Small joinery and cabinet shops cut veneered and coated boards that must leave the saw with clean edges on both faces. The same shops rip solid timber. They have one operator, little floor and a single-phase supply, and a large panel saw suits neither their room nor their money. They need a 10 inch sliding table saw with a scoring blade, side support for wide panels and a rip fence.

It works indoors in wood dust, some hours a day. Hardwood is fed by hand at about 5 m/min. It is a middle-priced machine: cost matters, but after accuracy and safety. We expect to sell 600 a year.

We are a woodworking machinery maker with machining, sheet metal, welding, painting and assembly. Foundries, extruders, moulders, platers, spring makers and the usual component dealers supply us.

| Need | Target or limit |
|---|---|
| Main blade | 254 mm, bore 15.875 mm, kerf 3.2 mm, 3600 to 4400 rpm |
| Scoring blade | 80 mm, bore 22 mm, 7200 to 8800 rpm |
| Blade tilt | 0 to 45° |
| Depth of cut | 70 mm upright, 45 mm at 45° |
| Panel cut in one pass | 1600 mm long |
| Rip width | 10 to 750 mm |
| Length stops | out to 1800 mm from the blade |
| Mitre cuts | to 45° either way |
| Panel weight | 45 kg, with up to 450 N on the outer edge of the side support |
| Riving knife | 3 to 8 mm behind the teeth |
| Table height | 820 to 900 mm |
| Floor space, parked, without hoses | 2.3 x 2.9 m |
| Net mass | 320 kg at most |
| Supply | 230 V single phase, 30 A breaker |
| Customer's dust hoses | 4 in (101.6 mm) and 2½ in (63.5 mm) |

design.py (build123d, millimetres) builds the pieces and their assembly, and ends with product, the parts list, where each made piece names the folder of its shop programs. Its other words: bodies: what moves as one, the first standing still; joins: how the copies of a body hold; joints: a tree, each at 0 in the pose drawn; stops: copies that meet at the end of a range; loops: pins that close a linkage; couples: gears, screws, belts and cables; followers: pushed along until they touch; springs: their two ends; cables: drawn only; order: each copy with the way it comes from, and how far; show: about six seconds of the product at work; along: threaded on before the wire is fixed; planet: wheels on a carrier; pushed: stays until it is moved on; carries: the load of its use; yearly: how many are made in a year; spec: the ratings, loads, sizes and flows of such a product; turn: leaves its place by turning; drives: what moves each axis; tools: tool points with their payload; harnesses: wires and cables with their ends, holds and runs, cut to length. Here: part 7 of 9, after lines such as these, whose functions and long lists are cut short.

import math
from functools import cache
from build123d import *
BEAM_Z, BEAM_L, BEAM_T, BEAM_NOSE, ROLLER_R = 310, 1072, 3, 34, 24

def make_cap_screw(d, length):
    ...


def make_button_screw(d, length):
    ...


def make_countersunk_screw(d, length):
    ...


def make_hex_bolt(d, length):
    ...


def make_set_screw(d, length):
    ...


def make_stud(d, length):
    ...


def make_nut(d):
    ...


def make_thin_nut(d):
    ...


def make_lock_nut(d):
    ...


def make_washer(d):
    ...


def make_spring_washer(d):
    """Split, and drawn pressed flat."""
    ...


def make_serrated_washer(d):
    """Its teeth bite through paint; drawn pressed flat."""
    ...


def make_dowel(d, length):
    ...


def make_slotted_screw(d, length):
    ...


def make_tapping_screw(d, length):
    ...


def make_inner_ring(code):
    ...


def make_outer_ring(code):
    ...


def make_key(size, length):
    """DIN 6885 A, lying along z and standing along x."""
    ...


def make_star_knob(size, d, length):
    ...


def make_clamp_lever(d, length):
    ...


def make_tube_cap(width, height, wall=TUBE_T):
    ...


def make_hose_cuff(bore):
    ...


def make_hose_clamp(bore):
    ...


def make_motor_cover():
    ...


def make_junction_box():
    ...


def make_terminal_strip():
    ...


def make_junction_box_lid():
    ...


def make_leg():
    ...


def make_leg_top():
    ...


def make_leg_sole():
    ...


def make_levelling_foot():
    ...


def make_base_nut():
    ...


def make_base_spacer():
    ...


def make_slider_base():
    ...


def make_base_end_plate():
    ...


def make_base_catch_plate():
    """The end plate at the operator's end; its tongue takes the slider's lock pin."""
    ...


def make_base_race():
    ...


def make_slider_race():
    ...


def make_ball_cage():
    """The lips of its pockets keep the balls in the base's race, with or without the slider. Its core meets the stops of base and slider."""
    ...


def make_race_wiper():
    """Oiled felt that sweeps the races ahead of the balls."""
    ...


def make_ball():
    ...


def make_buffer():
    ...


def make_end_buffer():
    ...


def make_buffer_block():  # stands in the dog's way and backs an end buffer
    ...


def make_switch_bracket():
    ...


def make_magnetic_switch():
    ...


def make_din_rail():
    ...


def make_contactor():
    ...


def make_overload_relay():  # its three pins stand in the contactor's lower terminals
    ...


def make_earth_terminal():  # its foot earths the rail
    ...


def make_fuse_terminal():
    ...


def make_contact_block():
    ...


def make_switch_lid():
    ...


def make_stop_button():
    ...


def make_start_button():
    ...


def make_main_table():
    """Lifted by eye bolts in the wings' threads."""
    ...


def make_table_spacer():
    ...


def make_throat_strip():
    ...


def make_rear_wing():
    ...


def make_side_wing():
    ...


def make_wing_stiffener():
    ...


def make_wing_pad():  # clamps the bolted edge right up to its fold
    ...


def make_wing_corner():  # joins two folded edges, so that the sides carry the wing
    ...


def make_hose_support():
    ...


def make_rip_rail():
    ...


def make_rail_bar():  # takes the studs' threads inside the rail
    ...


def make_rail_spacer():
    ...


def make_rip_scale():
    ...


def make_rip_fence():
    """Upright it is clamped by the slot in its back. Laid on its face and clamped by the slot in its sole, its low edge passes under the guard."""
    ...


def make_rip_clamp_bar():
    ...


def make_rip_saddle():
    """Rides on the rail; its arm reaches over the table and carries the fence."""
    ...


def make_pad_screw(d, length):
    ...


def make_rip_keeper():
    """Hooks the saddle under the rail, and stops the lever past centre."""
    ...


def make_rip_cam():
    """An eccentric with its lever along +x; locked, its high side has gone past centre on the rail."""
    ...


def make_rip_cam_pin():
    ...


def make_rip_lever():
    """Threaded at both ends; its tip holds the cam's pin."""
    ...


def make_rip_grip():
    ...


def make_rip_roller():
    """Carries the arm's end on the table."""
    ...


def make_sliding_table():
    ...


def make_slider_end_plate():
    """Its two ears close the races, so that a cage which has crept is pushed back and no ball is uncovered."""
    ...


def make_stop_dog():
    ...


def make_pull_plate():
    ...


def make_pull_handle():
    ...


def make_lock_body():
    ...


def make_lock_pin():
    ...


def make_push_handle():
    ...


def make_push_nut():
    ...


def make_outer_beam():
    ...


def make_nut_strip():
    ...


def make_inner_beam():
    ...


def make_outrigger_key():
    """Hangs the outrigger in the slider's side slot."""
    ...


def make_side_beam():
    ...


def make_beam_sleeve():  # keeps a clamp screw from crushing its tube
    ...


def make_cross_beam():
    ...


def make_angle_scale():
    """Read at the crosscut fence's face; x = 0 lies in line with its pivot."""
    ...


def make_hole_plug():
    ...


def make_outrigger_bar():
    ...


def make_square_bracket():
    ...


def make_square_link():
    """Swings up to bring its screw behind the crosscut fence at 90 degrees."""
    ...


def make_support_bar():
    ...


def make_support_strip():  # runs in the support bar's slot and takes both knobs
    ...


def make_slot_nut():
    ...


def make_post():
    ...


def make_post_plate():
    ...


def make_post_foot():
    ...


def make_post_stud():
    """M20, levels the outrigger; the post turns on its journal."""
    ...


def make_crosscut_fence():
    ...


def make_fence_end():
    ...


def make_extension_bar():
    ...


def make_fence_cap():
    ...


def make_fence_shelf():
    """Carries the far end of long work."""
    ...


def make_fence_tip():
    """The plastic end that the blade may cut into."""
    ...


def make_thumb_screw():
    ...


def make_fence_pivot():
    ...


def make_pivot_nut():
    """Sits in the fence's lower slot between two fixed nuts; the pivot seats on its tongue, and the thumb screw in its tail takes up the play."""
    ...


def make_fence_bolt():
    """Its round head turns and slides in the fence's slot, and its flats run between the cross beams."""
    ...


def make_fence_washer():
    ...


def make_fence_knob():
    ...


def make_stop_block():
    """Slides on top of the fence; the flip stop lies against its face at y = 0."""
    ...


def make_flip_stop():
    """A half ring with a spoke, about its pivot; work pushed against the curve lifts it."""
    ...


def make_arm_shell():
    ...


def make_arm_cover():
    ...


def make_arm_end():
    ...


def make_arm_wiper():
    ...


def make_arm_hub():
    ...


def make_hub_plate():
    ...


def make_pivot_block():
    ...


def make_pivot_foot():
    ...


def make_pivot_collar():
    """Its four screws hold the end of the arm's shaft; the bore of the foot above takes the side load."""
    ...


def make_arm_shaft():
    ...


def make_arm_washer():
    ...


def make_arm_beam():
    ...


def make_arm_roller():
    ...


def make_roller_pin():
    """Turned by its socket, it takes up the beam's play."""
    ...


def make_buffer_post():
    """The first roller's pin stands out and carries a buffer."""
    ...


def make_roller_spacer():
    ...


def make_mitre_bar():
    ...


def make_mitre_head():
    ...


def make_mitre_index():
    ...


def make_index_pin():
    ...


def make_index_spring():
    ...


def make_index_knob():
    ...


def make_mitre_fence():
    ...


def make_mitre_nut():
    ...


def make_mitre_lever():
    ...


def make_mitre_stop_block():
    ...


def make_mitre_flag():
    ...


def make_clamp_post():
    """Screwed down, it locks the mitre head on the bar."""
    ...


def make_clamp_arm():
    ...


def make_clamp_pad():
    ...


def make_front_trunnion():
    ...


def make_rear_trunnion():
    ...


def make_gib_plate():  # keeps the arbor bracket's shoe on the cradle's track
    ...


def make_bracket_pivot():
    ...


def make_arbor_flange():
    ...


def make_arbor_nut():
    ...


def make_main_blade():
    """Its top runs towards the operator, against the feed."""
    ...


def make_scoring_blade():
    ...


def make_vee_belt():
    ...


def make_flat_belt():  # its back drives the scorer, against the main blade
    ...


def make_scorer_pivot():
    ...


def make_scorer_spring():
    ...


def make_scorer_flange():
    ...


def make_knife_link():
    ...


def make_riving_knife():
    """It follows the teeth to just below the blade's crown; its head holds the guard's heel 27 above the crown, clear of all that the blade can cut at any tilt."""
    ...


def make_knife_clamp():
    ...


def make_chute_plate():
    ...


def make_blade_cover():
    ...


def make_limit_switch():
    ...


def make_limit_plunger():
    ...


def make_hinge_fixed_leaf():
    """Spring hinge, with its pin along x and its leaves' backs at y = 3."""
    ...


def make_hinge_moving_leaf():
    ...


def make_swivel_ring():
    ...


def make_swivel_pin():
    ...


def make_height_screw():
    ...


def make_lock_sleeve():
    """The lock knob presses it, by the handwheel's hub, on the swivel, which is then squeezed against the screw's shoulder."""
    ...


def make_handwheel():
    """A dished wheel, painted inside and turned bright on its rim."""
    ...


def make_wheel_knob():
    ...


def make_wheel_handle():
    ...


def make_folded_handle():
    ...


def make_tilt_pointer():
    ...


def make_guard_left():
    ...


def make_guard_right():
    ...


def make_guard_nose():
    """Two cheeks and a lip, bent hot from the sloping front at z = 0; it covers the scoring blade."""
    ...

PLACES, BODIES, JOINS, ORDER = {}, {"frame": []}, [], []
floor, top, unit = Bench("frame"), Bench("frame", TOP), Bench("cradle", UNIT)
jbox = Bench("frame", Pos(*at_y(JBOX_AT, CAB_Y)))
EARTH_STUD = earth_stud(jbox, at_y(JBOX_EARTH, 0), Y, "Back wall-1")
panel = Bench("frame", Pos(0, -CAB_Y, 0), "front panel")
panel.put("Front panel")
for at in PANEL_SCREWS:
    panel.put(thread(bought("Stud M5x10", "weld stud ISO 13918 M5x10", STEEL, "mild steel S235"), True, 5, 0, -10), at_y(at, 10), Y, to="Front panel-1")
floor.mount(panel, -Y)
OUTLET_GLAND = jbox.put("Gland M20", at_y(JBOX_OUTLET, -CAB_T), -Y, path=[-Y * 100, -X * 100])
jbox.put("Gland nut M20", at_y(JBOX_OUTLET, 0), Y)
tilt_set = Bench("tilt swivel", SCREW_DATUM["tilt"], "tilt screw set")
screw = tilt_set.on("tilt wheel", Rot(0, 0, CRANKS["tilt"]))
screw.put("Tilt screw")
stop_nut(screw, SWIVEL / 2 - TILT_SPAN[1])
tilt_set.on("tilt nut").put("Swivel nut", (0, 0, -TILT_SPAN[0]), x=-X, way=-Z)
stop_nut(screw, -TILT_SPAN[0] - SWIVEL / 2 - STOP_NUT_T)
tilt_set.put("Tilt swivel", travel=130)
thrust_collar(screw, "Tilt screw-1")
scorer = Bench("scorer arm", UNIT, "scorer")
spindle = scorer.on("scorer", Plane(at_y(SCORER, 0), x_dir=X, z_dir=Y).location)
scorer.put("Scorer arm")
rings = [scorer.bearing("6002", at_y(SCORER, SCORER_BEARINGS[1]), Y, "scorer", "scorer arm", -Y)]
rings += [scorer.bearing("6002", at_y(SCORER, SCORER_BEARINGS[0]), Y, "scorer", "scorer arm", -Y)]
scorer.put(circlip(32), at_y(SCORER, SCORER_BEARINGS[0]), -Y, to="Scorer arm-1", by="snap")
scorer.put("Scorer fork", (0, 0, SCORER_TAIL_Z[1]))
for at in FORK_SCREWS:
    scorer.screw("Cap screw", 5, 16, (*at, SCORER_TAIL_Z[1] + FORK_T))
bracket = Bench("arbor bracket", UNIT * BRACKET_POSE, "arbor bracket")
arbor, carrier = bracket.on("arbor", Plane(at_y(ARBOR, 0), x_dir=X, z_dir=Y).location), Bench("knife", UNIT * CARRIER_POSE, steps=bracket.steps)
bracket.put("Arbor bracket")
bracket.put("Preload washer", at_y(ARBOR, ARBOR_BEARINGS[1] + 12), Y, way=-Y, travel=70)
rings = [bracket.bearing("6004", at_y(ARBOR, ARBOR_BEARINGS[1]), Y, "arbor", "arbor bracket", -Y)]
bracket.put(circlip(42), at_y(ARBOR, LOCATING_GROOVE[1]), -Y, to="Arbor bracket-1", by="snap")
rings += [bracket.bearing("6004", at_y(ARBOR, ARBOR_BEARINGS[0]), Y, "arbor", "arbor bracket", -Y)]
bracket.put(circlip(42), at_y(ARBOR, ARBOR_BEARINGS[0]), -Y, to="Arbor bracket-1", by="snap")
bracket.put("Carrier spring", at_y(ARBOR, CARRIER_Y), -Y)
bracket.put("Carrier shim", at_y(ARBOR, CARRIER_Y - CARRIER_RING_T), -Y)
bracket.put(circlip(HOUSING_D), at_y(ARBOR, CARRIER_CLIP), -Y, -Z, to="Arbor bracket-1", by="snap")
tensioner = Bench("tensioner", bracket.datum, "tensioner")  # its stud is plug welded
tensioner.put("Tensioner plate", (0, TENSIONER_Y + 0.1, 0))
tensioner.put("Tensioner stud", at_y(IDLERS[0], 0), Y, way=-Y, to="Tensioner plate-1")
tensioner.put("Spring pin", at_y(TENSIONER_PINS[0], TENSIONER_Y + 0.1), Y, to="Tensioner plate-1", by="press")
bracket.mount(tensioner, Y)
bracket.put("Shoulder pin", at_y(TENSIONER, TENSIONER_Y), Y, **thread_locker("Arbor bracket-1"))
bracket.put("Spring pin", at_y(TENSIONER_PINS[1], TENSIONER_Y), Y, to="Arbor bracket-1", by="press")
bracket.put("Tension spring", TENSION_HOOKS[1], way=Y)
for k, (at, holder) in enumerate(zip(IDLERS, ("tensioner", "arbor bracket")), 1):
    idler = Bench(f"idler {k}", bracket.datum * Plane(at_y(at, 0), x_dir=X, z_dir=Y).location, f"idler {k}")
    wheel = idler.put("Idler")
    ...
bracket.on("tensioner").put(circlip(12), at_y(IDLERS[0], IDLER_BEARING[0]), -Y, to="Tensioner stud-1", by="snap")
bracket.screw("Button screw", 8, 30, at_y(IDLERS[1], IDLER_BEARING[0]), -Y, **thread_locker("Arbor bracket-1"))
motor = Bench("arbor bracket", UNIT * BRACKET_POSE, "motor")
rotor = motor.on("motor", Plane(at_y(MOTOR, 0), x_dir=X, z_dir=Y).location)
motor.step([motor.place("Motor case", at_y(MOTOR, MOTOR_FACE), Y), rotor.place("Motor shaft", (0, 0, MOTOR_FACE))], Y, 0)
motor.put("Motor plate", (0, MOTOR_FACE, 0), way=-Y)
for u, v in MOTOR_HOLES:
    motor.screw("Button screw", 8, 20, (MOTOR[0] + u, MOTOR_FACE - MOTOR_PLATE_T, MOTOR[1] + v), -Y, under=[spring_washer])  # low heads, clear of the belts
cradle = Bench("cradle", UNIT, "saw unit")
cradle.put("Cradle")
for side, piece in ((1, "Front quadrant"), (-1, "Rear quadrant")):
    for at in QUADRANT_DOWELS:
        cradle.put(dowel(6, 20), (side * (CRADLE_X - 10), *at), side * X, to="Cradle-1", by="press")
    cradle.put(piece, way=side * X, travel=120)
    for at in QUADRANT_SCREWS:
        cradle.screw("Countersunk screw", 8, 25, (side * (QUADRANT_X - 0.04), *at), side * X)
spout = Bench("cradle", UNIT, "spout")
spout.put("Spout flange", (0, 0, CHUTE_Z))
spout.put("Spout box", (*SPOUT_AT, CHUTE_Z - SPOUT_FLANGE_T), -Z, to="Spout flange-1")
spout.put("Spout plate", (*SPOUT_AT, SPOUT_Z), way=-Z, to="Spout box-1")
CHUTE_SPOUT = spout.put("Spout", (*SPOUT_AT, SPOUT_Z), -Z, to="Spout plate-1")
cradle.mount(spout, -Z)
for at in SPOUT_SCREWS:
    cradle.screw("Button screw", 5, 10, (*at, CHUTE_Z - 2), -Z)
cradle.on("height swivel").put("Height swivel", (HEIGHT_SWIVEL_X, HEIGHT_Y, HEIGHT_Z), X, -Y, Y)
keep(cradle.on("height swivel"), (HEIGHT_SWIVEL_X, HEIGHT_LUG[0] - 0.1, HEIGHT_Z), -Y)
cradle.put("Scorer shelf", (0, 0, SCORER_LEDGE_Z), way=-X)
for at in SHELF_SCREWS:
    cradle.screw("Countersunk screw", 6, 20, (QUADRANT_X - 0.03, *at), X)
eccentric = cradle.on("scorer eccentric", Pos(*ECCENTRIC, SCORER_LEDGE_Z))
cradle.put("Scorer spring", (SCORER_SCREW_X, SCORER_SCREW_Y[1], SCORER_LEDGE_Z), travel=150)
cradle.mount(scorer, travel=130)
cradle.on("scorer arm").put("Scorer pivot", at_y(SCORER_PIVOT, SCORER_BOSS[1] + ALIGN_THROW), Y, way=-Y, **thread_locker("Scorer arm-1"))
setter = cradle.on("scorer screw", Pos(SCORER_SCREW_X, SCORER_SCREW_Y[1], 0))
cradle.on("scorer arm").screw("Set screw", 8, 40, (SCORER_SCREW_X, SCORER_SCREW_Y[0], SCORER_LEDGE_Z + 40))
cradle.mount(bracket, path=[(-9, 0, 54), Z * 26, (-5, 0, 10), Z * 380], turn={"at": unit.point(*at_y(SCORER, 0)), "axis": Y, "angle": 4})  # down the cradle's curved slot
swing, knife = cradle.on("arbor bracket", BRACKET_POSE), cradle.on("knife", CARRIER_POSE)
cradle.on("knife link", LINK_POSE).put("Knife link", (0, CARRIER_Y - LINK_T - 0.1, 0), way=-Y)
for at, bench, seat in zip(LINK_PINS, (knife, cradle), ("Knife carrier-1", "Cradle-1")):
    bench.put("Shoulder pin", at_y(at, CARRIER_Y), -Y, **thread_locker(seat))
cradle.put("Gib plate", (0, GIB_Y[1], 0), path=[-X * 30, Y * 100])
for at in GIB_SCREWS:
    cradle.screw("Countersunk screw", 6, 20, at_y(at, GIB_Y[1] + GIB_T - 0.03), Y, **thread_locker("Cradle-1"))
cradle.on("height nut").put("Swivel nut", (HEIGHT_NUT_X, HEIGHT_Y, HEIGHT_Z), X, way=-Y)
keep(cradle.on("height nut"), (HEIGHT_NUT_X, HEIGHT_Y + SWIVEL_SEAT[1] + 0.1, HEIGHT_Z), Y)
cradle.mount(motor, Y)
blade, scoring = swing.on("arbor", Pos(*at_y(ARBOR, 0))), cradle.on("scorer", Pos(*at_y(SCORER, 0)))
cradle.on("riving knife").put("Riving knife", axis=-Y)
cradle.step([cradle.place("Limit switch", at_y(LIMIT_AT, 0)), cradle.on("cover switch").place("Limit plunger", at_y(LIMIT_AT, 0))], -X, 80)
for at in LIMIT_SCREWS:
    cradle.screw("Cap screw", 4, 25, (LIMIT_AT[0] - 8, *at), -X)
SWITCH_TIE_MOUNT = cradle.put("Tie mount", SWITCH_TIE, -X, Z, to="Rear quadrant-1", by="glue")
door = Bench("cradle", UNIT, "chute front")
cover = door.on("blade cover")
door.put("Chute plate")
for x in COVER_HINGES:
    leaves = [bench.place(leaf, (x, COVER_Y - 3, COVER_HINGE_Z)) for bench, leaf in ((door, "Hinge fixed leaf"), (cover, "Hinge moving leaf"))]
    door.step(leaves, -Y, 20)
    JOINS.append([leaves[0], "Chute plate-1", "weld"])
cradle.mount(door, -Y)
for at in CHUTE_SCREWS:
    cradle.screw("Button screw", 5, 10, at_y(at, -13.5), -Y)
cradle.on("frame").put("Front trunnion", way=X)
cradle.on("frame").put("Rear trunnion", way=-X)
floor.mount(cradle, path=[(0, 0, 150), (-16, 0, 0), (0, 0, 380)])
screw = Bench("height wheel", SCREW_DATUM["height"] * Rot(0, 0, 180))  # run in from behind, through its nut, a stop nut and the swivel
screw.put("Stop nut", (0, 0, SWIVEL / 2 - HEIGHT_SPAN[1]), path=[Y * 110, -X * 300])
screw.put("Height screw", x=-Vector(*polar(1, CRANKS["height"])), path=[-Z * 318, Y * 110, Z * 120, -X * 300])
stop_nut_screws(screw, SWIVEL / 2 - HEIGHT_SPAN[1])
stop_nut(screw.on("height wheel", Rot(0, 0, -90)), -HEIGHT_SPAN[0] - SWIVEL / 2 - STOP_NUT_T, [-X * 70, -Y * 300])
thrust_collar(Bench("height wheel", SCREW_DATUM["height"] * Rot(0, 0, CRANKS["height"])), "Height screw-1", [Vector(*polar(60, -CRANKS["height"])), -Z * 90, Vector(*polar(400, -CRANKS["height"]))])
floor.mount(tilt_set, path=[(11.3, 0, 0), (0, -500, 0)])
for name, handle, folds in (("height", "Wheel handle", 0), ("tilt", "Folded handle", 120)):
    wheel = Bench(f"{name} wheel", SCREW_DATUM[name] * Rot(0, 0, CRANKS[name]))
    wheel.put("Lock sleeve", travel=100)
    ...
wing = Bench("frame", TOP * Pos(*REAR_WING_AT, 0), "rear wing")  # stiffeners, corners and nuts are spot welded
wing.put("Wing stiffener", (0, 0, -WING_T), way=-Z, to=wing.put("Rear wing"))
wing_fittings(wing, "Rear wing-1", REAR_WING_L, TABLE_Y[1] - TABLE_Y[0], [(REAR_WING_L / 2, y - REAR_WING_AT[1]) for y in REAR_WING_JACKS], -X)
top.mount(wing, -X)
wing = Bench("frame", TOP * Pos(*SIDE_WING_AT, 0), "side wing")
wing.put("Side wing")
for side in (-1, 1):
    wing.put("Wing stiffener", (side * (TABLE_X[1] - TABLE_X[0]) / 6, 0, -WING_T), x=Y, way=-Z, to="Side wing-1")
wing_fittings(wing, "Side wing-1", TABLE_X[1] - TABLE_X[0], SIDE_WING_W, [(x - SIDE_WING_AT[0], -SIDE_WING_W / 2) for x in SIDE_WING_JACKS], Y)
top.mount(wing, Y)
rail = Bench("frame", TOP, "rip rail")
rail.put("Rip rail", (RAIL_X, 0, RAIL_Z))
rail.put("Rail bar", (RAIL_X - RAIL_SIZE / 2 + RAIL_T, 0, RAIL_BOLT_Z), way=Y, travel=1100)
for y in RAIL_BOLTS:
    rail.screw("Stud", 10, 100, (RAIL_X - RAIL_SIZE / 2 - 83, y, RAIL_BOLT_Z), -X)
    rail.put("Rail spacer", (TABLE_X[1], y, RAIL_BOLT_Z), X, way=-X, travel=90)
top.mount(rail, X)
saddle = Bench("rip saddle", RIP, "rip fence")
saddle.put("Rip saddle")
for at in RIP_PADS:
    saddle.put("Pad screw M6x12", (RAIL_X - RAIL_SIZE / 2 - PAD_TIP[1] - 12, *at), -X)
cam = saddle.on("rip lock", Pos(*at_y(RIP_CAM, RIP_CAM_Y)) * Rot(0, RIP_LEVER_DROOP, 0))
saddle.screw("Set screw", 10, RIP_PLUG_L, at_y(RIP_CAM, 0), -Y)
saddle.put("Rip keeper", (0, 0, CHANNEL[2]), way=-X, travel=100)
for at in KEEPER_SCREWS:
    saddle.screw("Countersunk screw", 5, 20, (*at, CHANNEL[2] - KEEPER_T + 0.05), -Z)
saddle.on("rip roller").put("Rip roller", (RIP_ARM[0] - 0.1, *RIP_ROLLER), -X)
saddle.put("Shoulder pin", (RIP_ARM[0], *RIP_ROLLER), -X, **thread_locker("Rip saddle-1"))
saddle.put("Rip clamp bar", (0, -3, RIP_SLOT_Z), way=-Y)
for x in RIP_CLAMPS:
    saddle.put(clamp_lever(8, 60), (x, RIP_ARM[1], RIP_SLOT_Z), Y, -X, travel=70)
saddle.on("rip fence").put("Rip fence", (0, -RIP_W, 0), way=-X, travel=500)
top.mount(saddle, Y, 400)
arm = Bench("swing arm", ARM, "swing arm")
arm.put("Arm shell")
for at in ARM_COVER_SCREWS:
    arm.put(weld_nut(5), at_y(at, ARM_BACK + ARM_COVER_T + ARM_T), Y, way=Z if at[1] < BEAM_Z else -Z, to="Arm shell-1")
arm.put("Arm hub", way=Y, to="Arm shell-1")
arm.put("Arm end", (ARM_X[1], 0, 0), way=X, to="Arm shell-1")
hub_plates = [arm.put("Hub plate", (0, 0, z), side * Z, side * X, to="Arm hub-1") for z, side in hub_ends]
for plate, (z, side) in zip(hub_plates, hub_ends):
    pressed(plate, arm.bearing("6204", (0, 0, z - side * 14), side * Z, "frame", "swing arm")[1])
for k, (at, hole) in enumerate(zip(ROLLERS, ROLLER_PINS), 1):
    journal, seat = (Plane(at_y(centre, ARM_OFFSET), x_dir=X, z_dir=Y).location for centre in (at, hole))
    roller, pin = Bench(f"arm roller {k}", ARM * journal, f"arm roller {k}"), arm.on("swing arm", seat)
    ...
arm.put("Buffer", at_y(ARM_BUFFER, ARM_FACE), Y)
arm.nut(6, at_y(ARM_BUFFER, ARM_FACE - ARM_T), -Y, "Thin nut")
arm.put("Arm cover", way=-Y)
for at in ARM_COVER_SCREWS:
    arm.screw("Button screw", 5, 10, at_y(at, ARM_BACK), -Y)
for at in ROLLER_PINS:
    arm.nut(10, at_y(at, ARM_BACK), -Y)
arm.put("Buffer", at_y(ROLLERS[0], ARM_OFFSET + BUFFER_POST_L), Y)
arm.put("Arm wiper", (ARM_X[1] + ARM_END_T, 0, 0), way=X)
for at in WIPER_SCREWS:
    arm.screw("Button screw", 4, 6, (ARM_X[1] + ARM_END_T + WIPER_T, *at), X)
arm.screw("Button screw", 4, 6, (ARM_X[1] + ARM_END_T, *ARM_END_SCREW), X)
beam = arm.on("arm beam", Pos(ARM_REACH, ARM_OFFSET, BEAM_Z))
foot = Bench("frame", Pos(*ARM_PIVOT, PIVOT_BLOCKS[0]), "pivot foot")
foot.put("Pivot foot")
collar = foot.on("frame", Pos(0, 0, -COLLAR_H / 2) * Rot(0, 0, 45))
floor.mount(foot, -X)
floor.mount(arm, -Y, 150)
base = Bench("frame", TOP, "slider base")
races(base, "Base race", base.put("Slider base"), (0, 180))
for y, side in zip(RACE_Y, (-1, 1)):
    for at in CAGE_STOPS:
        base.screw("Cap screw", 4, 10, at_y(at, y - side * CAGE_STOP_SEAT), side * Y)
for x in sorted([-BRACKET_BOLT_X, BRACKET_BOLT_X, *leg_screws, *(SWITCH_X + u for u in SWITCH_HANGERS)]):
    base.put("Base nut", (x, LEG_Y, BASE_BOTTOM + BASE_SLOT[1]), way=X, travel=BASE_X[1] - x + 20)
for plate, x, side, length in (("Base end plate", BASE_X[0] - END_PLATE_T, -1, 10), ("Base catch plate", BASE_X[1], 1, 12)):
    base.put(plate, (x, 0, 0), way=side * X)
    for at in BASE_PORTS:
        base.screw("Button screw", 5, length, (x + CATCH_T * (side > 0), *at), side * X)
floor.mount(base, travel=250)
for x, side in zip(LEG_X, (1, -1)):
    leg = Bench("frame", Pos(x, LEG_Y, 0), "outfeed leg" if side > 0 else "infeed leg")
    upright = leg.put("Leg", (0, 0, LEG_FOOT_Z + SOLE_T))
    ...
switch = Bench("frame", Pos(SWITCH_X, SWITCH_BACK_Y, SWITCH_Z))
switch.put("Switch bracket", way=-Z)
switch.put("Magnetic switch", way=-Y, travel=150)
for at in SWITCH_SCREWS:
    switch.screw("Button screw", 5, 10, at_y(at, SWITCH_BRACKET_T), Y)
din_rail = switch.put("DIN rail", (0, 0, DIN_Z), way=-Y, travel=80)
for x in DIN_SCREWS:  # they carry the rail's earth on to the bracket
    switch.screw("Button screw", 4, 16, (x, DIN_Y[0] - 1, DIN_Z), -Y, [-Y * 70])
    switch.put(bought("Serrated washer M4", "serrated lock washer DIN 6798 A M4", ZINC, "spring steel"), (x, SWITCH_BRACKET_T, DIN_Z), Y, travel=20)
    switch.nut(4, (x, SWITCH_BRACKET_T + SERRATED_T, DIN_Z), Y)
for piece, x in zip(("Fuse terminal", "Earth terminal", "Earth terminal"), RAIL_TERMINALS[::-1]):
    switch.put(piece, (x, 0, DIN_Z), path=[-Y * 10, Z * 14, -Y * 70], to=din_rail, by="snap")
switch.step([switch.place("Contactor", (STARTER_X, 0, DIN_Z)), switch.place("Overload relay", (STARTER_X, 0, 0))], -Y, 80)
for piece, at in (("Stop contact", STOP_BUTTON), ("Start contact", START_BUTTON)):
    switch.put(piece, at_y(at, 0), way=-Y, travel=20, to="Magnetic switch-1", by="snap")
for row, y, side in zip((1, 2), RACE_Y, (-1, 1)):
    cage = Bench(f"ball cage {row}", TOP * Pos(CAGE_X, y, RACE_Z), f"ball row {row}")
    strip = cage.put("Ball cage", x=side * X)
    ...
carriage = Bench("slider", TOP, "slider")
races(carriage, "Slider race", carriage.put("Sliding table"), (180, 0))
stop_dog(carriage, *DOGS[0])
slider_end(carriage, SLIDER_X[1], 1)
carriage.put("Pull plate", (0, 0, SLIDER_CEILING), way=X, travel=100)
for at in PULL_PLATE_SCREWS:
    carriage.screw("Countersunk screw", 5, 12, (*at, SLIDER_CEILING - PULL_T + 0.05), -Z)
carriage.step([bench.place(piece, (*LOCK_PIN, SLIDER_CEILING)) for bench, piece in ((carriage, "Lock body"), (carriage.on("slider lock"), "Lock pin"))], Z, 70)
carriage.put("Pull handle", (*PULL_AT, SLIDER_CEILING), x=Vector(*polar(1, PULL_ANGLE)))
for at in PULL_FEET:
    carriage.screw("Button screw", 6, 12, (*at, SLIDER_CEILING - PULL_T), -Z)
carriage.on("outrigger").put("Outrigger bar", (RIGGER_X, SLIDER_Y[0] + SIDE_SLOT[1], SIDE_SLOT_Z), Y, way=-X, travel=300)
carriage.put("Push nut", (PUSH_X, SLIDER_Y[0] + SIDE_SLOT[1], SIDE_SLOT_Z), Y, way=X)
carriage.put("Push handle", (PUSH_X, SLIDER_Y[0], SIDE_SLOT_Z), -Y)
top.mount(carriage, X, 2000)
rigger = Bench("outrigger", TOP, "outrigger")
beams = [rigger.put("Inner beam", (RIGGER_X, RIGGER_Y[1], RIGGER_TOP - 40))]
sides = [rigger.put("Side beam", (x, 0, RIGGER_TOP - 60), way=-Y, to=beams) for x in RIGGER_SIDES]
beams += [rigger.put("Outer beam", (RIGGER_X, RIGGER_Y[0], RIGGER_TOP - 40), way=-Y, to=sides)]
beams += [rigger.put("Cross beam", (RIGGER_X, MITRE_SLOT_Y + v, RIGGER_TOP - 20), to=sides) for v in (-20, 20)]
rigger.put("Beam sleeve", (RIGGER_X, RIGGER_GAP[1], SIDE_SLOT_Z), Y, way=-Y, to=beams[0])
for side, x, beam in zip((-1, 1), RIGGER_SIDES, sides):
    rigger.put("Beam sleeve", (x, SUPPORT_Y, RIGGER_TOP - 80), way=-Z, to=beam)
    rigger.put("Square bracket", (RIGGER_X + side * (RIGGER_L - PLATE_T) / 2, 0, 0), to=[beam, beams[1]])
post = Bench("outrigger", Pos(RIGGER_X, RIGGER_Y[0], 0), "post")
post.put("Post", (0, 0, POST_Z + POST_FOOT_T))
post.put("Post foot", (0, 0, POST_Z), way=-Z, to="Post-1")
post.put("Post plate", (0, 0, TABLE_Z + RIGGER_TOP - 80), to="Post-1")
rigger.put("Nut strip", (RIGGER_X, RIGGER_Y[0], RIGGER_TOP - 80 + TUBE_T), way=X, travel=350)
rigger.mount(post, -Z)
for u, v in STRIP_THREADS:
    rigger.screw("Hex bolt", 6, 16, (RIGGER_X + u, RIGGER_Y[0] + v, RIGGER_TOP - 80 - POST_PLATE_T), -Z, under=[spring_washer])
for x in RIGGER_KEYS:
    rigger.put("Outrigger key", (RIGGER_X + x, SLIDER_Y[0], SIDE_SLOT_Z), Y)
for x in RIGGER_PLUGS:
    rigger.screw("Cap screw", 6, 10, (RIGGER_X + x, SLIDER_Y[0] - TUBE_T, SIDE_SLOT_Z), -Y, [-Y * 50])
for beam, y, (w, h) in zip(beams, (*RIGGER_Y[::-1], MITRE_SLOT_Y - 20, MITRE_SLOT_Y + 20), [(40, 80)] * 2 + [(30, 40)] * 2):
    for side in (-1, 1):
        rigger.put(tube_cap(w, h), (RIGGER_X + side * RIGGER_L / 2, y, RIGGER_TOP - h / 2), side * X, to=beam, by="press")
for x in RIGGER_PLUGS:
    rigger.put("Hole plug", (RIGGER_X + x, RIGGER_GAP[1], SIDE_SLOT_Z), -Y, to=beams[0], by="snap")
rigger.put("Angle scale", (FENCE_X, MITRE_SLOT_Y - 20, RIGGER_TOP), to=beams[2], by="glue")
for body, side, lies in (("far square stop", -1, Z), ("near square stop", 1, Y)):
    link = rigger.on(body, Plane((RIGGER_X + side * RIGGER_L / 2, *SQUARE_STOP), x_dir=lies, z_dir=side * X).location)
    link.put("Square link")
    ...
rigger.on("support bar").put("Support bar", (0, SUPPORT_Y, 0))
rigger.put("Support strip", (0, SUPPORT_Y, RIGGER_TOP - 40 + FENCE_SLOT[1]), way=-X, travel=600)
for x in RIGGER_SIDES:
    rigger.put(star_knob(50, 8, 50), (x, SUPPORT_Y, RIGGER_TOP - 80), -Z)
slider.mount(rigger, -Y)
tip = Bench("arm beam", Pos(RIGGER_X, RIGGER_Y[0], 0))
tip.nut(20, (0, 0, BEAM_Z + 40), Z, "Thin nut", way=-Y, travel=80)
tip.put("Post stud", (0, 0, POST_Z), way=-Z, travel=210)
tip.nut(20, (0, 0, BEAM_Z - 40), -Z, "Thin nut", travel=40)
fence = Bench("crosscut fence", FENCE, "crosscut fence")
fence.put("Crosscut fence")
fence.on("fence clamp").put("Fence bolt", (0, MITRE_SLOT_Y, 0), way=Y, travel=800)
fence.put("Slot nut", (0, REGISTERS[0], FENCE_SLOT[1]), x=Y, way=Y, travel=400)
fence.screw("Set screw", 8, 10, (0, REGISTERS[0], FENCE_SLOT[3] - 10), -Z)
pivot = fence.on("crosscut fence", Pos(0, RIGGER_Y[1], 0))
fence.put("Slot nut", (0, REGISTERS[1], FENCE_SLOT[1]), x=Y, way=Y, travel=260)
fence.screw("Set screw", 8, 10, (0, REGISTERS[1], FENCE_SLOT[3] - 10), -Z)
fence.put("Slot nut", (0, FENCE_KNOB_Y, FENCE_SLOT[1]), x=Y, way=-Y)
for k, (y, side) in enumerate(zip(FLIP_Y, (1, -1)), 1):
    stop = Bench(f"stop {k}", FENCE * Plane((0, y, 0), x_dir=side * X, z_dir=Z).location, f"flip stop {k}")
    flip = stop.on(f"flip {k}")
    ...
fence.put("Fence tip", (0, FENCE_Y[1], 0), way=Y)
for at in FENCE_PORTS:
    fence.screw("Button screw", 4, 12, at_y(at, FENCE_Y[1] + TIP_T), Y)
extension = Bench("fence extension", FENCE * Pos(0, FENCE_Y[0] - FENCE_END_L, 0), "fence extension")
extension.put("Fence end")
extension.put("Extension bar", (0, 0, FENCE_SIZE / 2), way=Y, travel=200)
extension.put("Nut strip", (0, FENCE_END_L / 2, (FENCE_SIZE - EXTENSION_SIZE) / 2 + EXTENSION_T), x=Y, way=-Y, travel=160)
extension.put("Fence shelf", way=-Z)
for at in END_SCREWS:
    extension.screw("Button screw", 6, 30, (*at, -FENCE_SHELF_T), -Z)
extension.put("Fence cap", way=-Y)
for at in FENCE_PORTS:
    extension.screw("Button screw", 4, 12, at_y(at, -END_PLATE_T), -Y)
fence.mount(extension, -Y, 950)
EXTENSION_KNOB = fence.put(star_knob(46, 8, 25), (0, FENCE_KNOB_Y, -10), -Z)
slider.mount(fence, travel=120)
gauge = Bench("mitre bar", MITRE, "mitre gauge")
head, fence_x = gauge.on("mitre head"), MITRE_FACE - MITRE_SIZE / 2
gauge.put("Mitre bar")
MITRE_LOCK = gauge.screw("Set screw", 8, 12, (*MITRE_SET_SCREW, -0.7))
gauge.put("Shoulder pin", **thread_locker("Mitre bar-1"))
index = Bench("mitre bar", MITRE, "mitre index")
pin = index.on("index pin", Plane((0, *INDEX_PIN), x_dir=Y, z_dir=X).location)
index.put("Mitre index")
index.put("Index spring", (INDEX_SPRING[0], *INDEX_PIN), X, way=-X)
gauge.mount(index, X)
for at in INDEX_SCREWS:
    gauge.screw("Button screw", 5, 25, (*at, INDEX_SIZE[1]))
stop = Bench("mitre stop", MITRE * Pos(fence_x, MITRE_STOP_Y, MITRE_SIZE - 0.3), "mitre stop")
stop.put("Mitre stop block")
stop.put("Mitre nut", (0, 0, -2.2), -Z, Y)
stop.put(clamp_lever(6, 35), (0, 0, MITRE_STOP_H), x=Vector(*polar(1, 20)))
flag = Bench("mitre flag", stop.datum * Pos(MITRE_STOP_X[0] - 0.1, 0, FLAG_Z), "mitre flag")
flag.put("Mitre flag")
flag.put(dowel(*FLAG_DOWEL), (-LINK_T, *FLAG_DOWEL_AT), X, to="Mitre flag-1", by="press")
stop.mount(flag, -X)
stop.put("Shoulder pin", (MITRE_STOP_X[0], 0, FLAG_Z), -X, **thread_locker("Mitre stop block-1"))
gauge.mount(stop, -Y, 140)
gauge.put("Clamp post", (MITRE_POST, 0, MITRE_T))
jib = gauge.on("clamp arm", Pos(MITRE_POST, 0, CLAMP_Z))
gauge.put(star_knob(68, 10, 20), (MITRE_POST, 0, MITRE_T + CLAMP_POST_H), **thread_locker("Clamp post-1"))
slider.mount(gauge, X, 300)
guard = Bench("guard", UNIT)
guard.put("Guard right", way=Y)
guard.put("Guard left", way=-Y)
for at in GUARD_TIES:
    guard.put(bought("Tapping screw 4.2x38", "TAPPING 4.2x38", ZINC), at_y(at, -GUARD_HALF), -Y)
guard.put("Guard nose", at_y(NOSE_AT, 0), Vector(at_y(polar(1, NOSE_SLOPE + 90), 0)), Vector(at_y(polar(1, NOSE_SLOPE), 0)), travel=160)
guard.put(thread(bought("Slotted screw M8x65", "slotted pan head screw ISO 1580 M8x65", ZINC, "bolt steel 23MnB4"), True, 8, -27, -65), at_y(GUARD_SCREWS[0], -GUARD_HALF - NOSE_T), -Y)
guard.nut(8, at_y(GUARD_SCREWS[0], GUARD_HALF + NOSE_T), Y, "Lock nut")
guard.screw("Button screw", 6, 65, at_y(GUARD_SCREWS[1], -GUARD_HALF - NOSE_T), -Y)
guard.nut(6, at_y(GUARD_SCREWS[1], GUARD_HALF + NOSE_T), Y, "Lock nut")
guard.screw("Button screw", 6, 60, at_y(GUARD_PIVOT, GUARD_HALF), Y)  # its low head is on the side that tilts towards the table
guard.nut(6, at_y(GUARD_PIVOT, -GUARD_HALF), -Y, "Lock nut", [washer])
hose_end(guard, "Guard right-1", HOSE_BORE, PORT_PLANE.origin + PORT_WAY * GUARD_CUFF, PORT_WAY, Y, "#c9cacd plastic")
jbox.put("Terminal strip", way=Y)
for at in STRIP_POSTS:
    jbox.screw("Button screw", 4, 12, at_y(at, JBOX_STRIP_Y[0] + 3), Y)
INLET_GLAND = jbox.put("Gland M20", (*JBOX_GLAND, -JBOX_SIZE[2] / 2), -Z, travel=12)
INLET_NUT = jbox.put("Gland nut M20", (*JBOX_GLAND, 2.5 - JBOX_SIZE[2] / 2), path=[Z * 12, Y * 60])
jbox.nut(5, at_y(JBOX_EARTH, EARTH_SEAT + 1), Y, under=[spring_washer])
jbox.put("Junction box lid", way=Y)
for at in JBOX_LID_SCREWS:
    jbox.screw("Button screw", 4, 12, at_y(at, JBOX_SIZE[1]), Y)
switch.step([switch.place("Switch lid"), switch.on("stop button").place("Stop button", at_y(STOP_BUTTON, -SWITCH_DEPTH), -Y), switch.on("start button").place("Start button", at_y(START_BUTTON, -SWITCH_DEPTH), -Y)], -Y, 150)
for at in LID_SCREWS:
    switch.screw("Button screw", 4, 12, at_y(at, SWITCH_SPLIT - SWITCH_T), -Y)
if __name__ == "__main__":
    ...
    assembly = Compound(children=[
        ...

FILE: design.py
        *[at * make_washer(8) for at in PLACES["Washer M8"]],  # Washer M8
        *[at * make_lock_nut(8) for at in PLACES["Lock nut M8"]],  # Lock nut M8
        *[at * make_scorer_spring() for at in PLACES["Scorer spring"]],  # Scorer spring
        *[at * make_scorer_pivot() for at in PLACES["Scorer pivot"]],  # Scorer pivot
        *[at * make_cap_screw(8, 70) for at in PLACES["Cap screw M8x70"]],  # Cap screw M8x70
        *[at * make_set_screw(8, 40) for at in PLACES["Set screw M8x40"]],  # Set screw M8x40
        *[at * make_knife_link() for at in PLACES["Knife link"]],  # Knife link
        *[at * make_gib_plate() for at in PLACES["Gib plate"]],  # Gib plate
        *[at * make_bracket_pivot() for at in PLACES["Bracket pivot"]],  # Bracket pivot
        *[at * make_washer(10) for at in PLACES["Washer M10"]],  # Washer M10
        *[at * make_spring_washer(10) for at in PLACES["Spring washer M10"]],  # Spring washer M10
        *[at * make_hex_bolt(10, 30) for at in PLACES["Hex bolt M10x30"]],  # Hex bolt M10x30
        *[at * make_vee_belt() for at in PLACES["Vee belt"]],  # Vee belt
        *[at * make_flat_belt() for at in PLACES["Flat belt"]],  # Flat belt
        *[at * make_main_blade() for at in PLACES["Main blade"]],  # Main blade
        *[at * make_arbor_flange() for at in PLACES["Arbor flange"]],  # Arbor flange
        *[at * make_arbor_nut() for at in PLACES["Arbor nut"]],  # Arbor nut
        *[at * make_scoring_blade() for at in PLACES["Scoring blade"]],  # Scoring blade
        *[at * make_scorer_flange() for at in PLACES["Scorer flange"]],  # Scorer flange
        *[at * make_nut(12) for at in PLACES["Nut M12"]],  # Nut M12
        *[at * make_riving_knife() for at in PLACES["Riving knife"]],  # Riving knife
        *[at * make_knife_clamp() for at in PLACES["Knife clamp"]],  # Knife clamp
        *[at * make_limit_switch() for at in PLACES["Limit switch"]],  # Limit switch
        *[at * make_limit_plunger() for at in PLACES["Limit plunger"]],  # Limit plunger
        *[at * make_cap_screw(4, 25) for at in PLACES["Cap screw M4x25"]],  # Cap screw M4x25
        *[at * make_chute_plate() for at in PLACES["Chute plate"]],  # Chute plate
        *[at * make_hinge_fixed_leaf() for at in PLACES["Hinge fixed leaf"]],  # Hinge fixed leaf
        *[at * make_hinge_moving_leaf() for at in PLACES["Hinge moving leaf"]],  # Hinge moving leaf
        *[at * make_blade_cover() for at in PLACES["Blade cover"]],  # Blade cover
        *[at * make_button_screw(4, 8) for at in PLACES["Button screw M4x8"]],  # Button screw M4x8
        *[at * make_nut(4) for at in PLACES["Nut M4"]],  # Nut M4
        *[at * make_front_trunnion() for at in PLACES["Front trunnion"]],  # Front trunnion
        *[at * make_rear_trunnion() for at in PLACES["Rear trunnion"]],  # Rear trunnion
        *[at * make_spring_washer(5) for at in PLACES["Spring washer M5"]],  # Spring washer M5
        *[at * make_height_screw() for at in PLACES["Height screw"]],  # Height screw
        *[at * make_swivel_ring() for at in PLACES["Swivel ring"]],  # Swivel ring
        *[at * make_swivel_pin() for at in PLACES["Swivel pin"]],  # Swivel pin
        *[at * make_tilt_pointer() for at in PLACES["Tilt pointer"]],  # Tilt pointer
        *[at * make_lock_sleeve() for at in PLACES["Lock sleeve"]],  # Lock sleeve
        *[at * make_key(4, 20) for at in PLACES["Key 4x20"]],  # Key 4x20

        *[at * make_handwheel() for at in PLACES["Handwheel"]],  # Handwheel
        *[at * make_wheel_handle() for at in PLACES["Wheel handle"]],  # Wheel handle
        *[at * make_wheel_knob() for at in PLACES["Wheel knob"]],  # Wheel knob
        *[at * make_folded_handle() for at in PLACES["Folded handle"]],  # Folded handle
        *[at * make_hose_cuff(76.2) for at in PLACES["Hose cuff 76.2"]],  # Hose cuff 76.2
        *[at * make_hose_clamp(76.2) for at in PLACES["Hose clamp 76.2"]],  # Hose clamp 76.2
        *[at * make_table_spacer() for at in PLACES["Table spacer"]],  # Table spacer
        *[at * make_main_table() for at in PLACES["Main table"]],  # Main table
        *[at * make_hex_bolt(10, 50) for at in PLACES["Hex bolt M10x50"]],  # Hex bolt M10x50
        *[at * make_throat_strip() for at in PLACES["Throat strip"]],  # Throat strip
        *[at * make_countersunk_screw(5, 10) for at in PLACES["Countersunk screw M5x10"]],  # Countersunk screw M5x10
        *[at * make_rear_wing() for at in PLACES["Rear wing"]],  # Rear wing
        *[at * make_wing_stiffener() for at in PLACES["Wing stiffener"]],  # Wing stiffener
        *[at * make_wing_corner() for at in PLACES["Wing corner"]],  # Wing corner
        *[at * make_set_screw(8, 20) for at in PLACES["Set screw M8x20"]],  # Set screw M8x20
        *[at * make_nut(8) for at in PLACES["Nut M8"]],  # Nut M8
        *[at * make_wing_pad() for at in PLACES["Wing pad"]],  # Wing pad
        *[at * make_hex_bolt(8, 25) for at in PLACES["Hex bolt M8x25"]],  # Hex bolt M8x25
        *[at * make_side_wing() for at in PLACES["Side wing"]],  # Side wing
        *[at * make_rip_scale() for at in PLACES["Rip scale"]],  # Rip scale
        *[at * make_cap_screw(6, 12) for at in PLACES["Cap screw M6x12"]],  # Cap screw M6x12
        *[at * make_nut(6) for at in PLACES["Nut M6"]],  # Nut M6
        *[at * make_rip_rail() for at in PLACES["Rip rail"]],  # Rip rail
        *[at * make_rail_bar() for at in PLACES["Rail bar"]],  # Rail bar
        *[at * make_stud(10, 100) for at in PLACES["Stud M10x100"]],  # Stud M10x100
        *[at * make_rail_spacer() for at in PLACES["Rail spacer"]],  # Rail spacer
        *[at * make_nut(10) for at in PLACES["Nut M10"]],  # Nut M10
        *[at * make_rip_saddle() for at in PLACES["Rip saddle"]],  # Rip saddle
        *[at * make_pad_screw(6, 12) for at in PLACES["Pad screw M6x12"]],  # Pad screw M6x12
        *[at * make_rip_cam() for at in PLACES["Rip cam"]],  # Rip cam
        *[at * make_rip_cam_pin() for at in PLACES["Rip cam pin"]],  # Rip cam pin
        *[at * make_set_screw(10, 12) for at in PLACES["Set screw M10x12"]],  # Set screw M10x12
        *[at * make_rip_lever() for at in PLACES["Rip lever"]],  # Rip lever
        *[at * make_rip_grip() for at in PLACES["Rip grip"]],  # Rip grip
        *[at * make_rip_keeper() for at in PLACES["Rip keeper"]],  # Rip keeper
        *[at * make_countersunk_screw(5, 20) for at in PLACES["Countersunk screw M5x20"]],  # Countersunk screw M5x20
        *[at * make_rip_roller() for at in PLACES["Rip roller"]],  # Rip roller
        *[at * make_rip_clamp_bar() for at in PLACES["Rip clamp bar"]],  # Rip clamp bar
        *[at * make_clamp_lever(8, 60) for at in PLACES["Clamp lever M8x60"]],  # Clamp lever M8x60
        *[at * make_rip_fence() for at in PLACES["Rip fence"]],  # Rip fence
        *[at * make_arm_shell() for at in PLACES["Arm shell"]],  # Arm shell
        *[at * make_arm_hub() for at in PLACES["Arm hub"]],  # Arm hub
        *[at * make_arm_end() for at in PLACES["Arm end"]],  # Arm end
        *[at * make_hub_plate() for at in PLACES["Hub plate"]],  # Hub plate
        *[at * make_inner_ring("6204") for at in PLACES["Inner ring 6204"]],  # Inner ring 6204
        *[at * make_outer_ring("6204") for at in PLACES["Outer ring 6204"]],  # Outer ring 6204
        *[at * make_arm_roller() for at in PLACES["Arm roller"]],  # Arm roller
        *[at * make_buffer_post() for at in PLACES["Buffer post"]],  # Buffer post
        *[at * make_roller_spacer() for at in PLACES["Roller spacer"]],  # Roller spacer
        *[at * make_roller_pin() for at in PLACES["Roller pin"]],  # Roller pin
        *[at * make_buffer() for at in PLACES["Buffer"]],  # Buffer
        *[at * make_thin_nut(6) for at in PLACES["Thin nut M6"]],  # Thin nut M6
        *[at * make_arm_cover() for at in PLACES["Arm cover"]],  # Arm cover
        *[at * make_arm_wiper() for at in PLACES["Arm wiper"]],  # Arm wiper
        *[at * make_button_screw(4, 6) for at in PLACES["Button screw M4x6"]],  # Button screw M4x6
        *[at * make_arm_beam() for at in PLACES["Arm beam"]],  # Arm beam
        *[at * make_tube_cap(30, 80, BEAM_T) for at in PLACES["Tube cap 30x80"]],  # Tube cap 30x80
        *[at * make_cap_screw(6, 10) for at in PLACES["Cap screw M6x10"]],  # Cap screw M6x10
        *[at * make_pivot_foot() for at in PLACES["Pivot foot"]],  # Pivot foot
        *[at * make_pivot_collar() for at in PLACES["Pivot collar"]],  # Pivot collar
        *[at * make_pivot_block() for at in PLACES["Pivot block"]],  # Pivot block
        *[at * make_arm_washer() for at in PLACES["Arm washer"]],  # Arm washer
        *[at * make_arm_shaft() for at in PLACES["Arm shaft"]],  # Arm shaft
        *[at * make_set_screw(8, 16) for at in PLACES["Set screw M8x16"]],  # Set screw M8x16
        *[at * make_slider_base() for at in PLACES["Slider base"]],  # Slider base
        *[at * make_base_race() for at in PLACES["Base race"]],  # Base race
        *[at * make_cap_screw(4, 10) for at in PLACES["Cap screw M4x10"]],  # Cap screw M4x10
        *[at * make_base_nut() for at in PLACES["Base nut"]],  # Base nut
        *[at * make_base_end_plate() for at in PLACES["Base end plate"]],  # Base end plate
        *[at * make_base_catch_plate() for at in PLACES["Base catch plate"]],  # Base catch plate
        *[at * make_button_screw(5, 12) for at in PLACES["Button screw M5x12"]],  # Button screw M5x12
        *[at * make_base_spacer() for at in PLACES["Base spacer"]],  # Base spacer
        *[at * make_hex_bolt(8, 35) for at in PLACES["Hex bolt M8x35"]],  # Hex bolt M8x35
        *[at * make_leg() for at in PLACES["Leg"]],  # Leg
        *[at * make_leg_top() for at in PLACES["Leg top"]],  # Leg top
        *[at * make_leg_sole() for at in PLACES["Leg sole"]],  # Leg sole
        *[at * make_levelling_foot() for at in PLACES["Levelling foot"]],  # Levelling foot
        *[at * make_switch_bracket() for at in PLACES["Switch bracket"]],  # Switch bracket
        *[at * make_button_screw(8, 14) for at in PLACES["Button screw M8x14"]],  # Button screw M8x14
        *[at * make_magnetic_switch() for at in PLACES["Magnetic switch"]],  # Magnetic switch
        *[at * make_din_rail() for at in PLACES["DIN rail"]],  # DIN rail
        *[at * make_button_screw(4, 16) for at in PLACES["Button screw M4x16"]],  # Button screw M4x16
        *[at * make_serrated_washer(4) for at in PLACES["Serrated washer M4"]],  # Serrated washer M4
        *[at * make_fuse_terminal() for at in PLACES["Fuse terminal"]],  # Fuse terminal
        *[at * make_earth_terminal() for at in PLACES["Earth terminal"]],  # Earth terminal
        *[at * make_contactor() for at in PLACES["Contactor"]],  # Contactor
        *[at * make_overload_relay() for at in PLACES["Overload relay"]],  # Overload relay
        *[at * make_contact_block() for at in PLACES["Stop contact"]],  # Stop contact
        *[at * make_contact_block() for at in PLACES["Start contact"]],  # Start contact
        *[at * make_ball() for at in PLACES["Ball"]],  # Ball
        *[at * make_ball_cage() for at in PLACES["Ball cage"]],  # Ball cage
        *[at * make_race_wiper() for at in PLACES["Race wiper"]],  # Race wiper
        *[at * make_buffer_block() for at in PLACES["Buffer block"]],  # Buffer block
        *[at * make_end_buffer() for at in PLACES["End buffer"]],  # End buffer
        *[at * make_countersunk_screw(6, 30) for at in PLACES["Countersunk screw M6x30"]],  # Countersunk screw M6x30
        *[at * make_sliding_table() for at in PLACES["Sliding table"]],  # Sliding table
        *[at * make_slider_race() for at in PLACES["Slider race"]],  # Slider race
        *[at * make_stop_dog() for at in PLACES["Stop dog"]],  # Stop dog
        *[at * make_countersunk_screw(6, 35) for at in PLACES["Countersunk screw M6x35"]],  # Countersunk screw M6x35
        *[at * make_slider_end_plate() for at in PLACES["Slider end plate"]],  # Slider end plate
        *[at * make_pull_plate() for at in PLACES["Pull plate"]],  # Pull plate
        *[at * make_lock_body() for at in PLACES["Lock body"]],  # Lock body
        *[at * make_lock_pin() for at in PLACES["Lock pin"]],  # Lock pin
        *[at * make_pull_handle() for at in PLACES["Pull handle"]],  # Pull handle
        *[at * make_button_screw(6, 12) for at in PLACES["Button screw M6x12"]],  # Button screw M6x12
        *[at * make_outrigger_bar() for at in PLACES["Outrigger bar"]],  # Outrigger bar
        *[at * make_push_nut() for at in PLACES["Push nut"]],  # Push nut
        *[at * make_push_handle() for at in PLACES["Push handle"]],  # Push handle
        *[at * make_inner_beam() for at in PLACES["Inner beam"]],  # Inner beam
        *[at * make_side_beam() for at in PLACES["Side beam"]],  # Side beam
        *[at * make_outer_beam() for at in PLACES["Outer beam"]],  # Outer beam
        *[at * make_cross_beam() for at in PLACES["Cross beam"]],  # Cross beam
        *[at * make_beam_sleeve() for at in PLACES["Beam sleeve"]],  # Beam sleeve
        *[at * make_square_bracket() for at in PLACES["Square bracket"]],  # Square bracket
        *[at * make_post() for at in PLACES["Post"]],  # Post
        *[at * make_post_foot() for at in PLACES["Post foot"]],  # Post foot
        *[at * make_post_plate() for at in PLACES["Post plate"]],  # Post plate
        *[at * make_nut_strip() for at in PLACES["Nut strip"]],  # Nut strip
        *[at * make_spring_washer(6) for at in PLACES["Spring washer M6"]],  # Spring washer M6
        *[at * make_hex_bolt(6, 16) for at in PLACES["Hex bolt M6x16"]],  # Hex bolt M6x16
        *[at * make_outrigger_key() for at in PLACES["Outrigger key"]],  # Outrigger key
        *[at * make_tube_cap(40, 80) for at in PLACES["Tube cap 40x80"]],  # Tube cap 40x80
        *[at * make_tube_cap(30, 40) for at in PLACES["Tube cap 30x40"]],  # Tube cap 30x40
        *[at * make_hole_plug() for at in PLACES["Hole plug"]],  # Hole plug
        *[at * make_angle_scale() for at in PLACES["Angle scale"]],  # Angle scale
        *[at * make_square_link() for at in PLACES["Square link"]],  # Square link
        *[at * make_button_screw(8, 25) for at in PLACES["Button screw M8x25"]],  # Button screw M8x25
        *[at * make_cap_screw(6, 45) for at in PLACES["Cap screw M6x45"]],  # Cap screw M6x45

        *[at * make_support_bar() for at in PLACES["Support bar"]],  # Support bar
        *[at * make_support_strip() for at in PLACES["Support strip"]],  # Support strip
        *[at * make_star_knob(50, 8, 50) for at in PLACES["Star knob 50 M8x50"]],  # Star knob 50 M8x50
        *[at * make_clamp_lever(10, 55) for at in PLACES["Clamp lever M10x55"]],  # Clamp lever M10x55
        *[at * make_thin_nut(20) for at in PLACES["Thin nut M20"]],  # Thin nut M20
        *[at * make_post_stud() for at in PLACES["Post stud"]],  # Post stud
        *[at * make_crosscut_fence() for at in PLACES["Crosscut fence"]],  # Crosscut fence
        *[at * make_fence_bolt() for at in PLACES["Fence bolt"]],  # Fence bolt
        *[at * make_pivot_nut() for at in PLACES["Pivot nut"]],  # Pivot nut
        *[at * make_fence_pivot() for at in PLACES["Fence pivot"]],  # Fence pivot
        *[at * make_thumb_screw() for at in PLACES["Thumb screw"]],  # Thumb screw
        *[at * make_set_screw(8, 10) for at in PLACES["Set screw M8x10"]],  # Set screw M8x10
        *[at * make_slot_nut() for at in PLACES["Slot nut"]],  # Slot nut
        *[at * make_stop_block() for at in PLACES["Stop block"]],  # Stop block
        *[at * make_flip_stop() for at in PLACES["Flip stop"]],  # Flip stop
        *[at * make_stud(8, 55) for at in PLACES["Stud M8x55"]],  # Stud M8x55
        *[at * make_set_screw(5, 8) for at in PLACES["Set screw M5x8"]],  # Set screw M5x8
        *[at * make_star_knob(46, 8, 40) for at in PLACES["Star knob 46 M8x40"]],  # Star knob 46 M8x40
        *[at * make_fence_tip() for at in PLACES["Fence tip"]],  # Fence tip
        *[at * make_button_screw(4, 12) for at in PLACES["Button screw M4x12"]],  # Button screw M4x12
        *[at * make_fence_end() for at in PLACES["Fence end"]],  # Fence end
        *[at * make_extension_bar() for at in PLACES["Extension bar"]],  # Extension bar
        *[at * make_fence_shelf() for at in PLACES["Fence shelf"]],  # Fence shelf
        *[at * make_button_screw(6, 30) for at in PLACES["Button screw M6x30"]],  # Button screw M6x30
        *[at * make_fence_cap() for at in PLACES["Fence cap"]],  # Fence cap
        *[at * make_star_knob(46, 8, 25) for at in PLACES["Star knob 46 M8x25"]],  # Star knob 46 M8x25
        *[at * make_fence_washer() for at in PLACES["Fence washer"]],  # Fence washer
        *[at * make_fence_knob() for at in PLACES["Fence knob"]],  # Fence knob
        *[at * make_mitre_bar() for at in PLACES["Mitre bar"]],  # Mitre bar
        *[at * make_set_screw(8, 12) for at in PLACES["Set screw M8x12"]],  # Set screw M8x12
        *[at * make_mitre_head() for at in PLACES["Mitre head"]],  # Mitre head
        *[at * make_mitre_index() for at in PLACES["Mitre index"]],  # Mitre index
        *[at * make_index_spring() for at in PLACES["Index spring"]],  # Index spring
        *[at * make_index_pin() for at in PLACES["Index pin"]],  # Index pin
        *[at * make_index_knob() for at in PLACES["Index knob"]],  # Index knob
        *[at * make_button_screw(5, 25) for at in PLACES["Button screw M5x25"]],  # Button screw M5x25
        *[at * make_mitre_fence() for at in PLACES["Mitre fence"]],  # Mitre fence
        *[at * make_mitre_nut() for at in PLACES["Mitre nut"]],  # Mitre nut
        *[at * make_mitre_lever() for at in PLACES["Mitre lever"]],  # Mitre lever
        *[at * make_mitre_stop_block() for at in PLACES["Mitre stop block"]],  # Mitre stop block
        *[at * make_clamp_lever(6, 35) for at in PLACES["Clamp lever M6x35"]],  # Clamp lever M6x35
        *[at * make_mitre_flag() for at in PLACES["Mitre flag"]],  # Mitre flag
        *[at * make_dowel(4, 10) for at in PLACES["Dowel 4x10"]],  # Dowel 4x10
        *[at * make_clamp_post() for at in PLACES["Clamp post"]],  # Clamp post
        *[at * make_clamp_arm() for at in PLACES["Clamp arm"]],  # Clamp arm
        *[at * make_set_screw(8, 35) for at in PLACES["Set screw M8x35"]],  # Set screw M8x35
        *[at * make_star_knob(62, 10, 80) for at in PLACES["Star knob 62 M10x80"]],  # Star knob 62 M10x80
        *[at * make_clamp_pad() for at in PLACES["Clamp pad"]],  # Clamp pad
        *[at * make_star_knob(68, 10, 20) for at in PLACES["Star knob 68 M10x20"]],  # Star knob 68 M10x20
        *[at * make_guard_right() for at in PLACES["Guard right"]],  # Guard right
        *[at * make_guard_left() for at in PLACES["Guard left"]],  # Guard left
        *[at * make_tapping_screw(4.2, 38) for at in PLACES["Tapping screw 4.2x38"]],  # Tapping screw 4.2x38
        *[at * make_guard_nose() for at in PLACES["Guard nose"]],  # Guard nose
        *[at * make_slotted_screw(8, 65) for at in PLACES["Slotted screw M8x65"]],  # Slotted screw M8x65
        *[at * make_button_screw(6, 60) for at in PLACES["Button screw M6x60"]],  # Button screw M6x60
        *[at * make_lock_nut(6) for at in PLACES["Lock nut M6"]],  # Lock nut M6
        *[at * make_button_screw(6, 65) for at in PLACES["Button screw M6x65"]],  # Button screw M6x65
        *[at * make_hose_cuff(63.5) for at in PLACES["Hose cuff 63.5"]],  # Hose cuff 63.5
        *[at * make_hose_clamp(63.5) for at in PLACES["Hose clamp 63.5"]],  # Hose clamp 63.5
        *[at * make_hose_support() for at in PLACES["Hose support"]],  # Hose support
        *[at * make_hex_bolt(8, 20) for at in PLACES["Hex bolt M8x20"]],  # Hex bolt M8x20
        *[at * make_junction_box() for at in PLACES["Junction box"]],  # Junction box
        *[at * make_terminal_strip() for at in PLACES["Terminal strip"]],  # Terminal strip
        *[at * make_junction_box_lid() for at in PLACES["Junction box lid"]],  # Junction box lid
        *[at * make_switch_lid() for at in PLACES["Switch lid"]],  # Switch lid
        *[at * make_stop_button() for at in PLACES["Stop button"]],  # Stop button
        *[at * make_start_button() for at in PLACES["Start button"]],  # Start button
        *[at * make_motor_cover() for at in PLACES["Motor cover"]],  # Motor cover
    ])
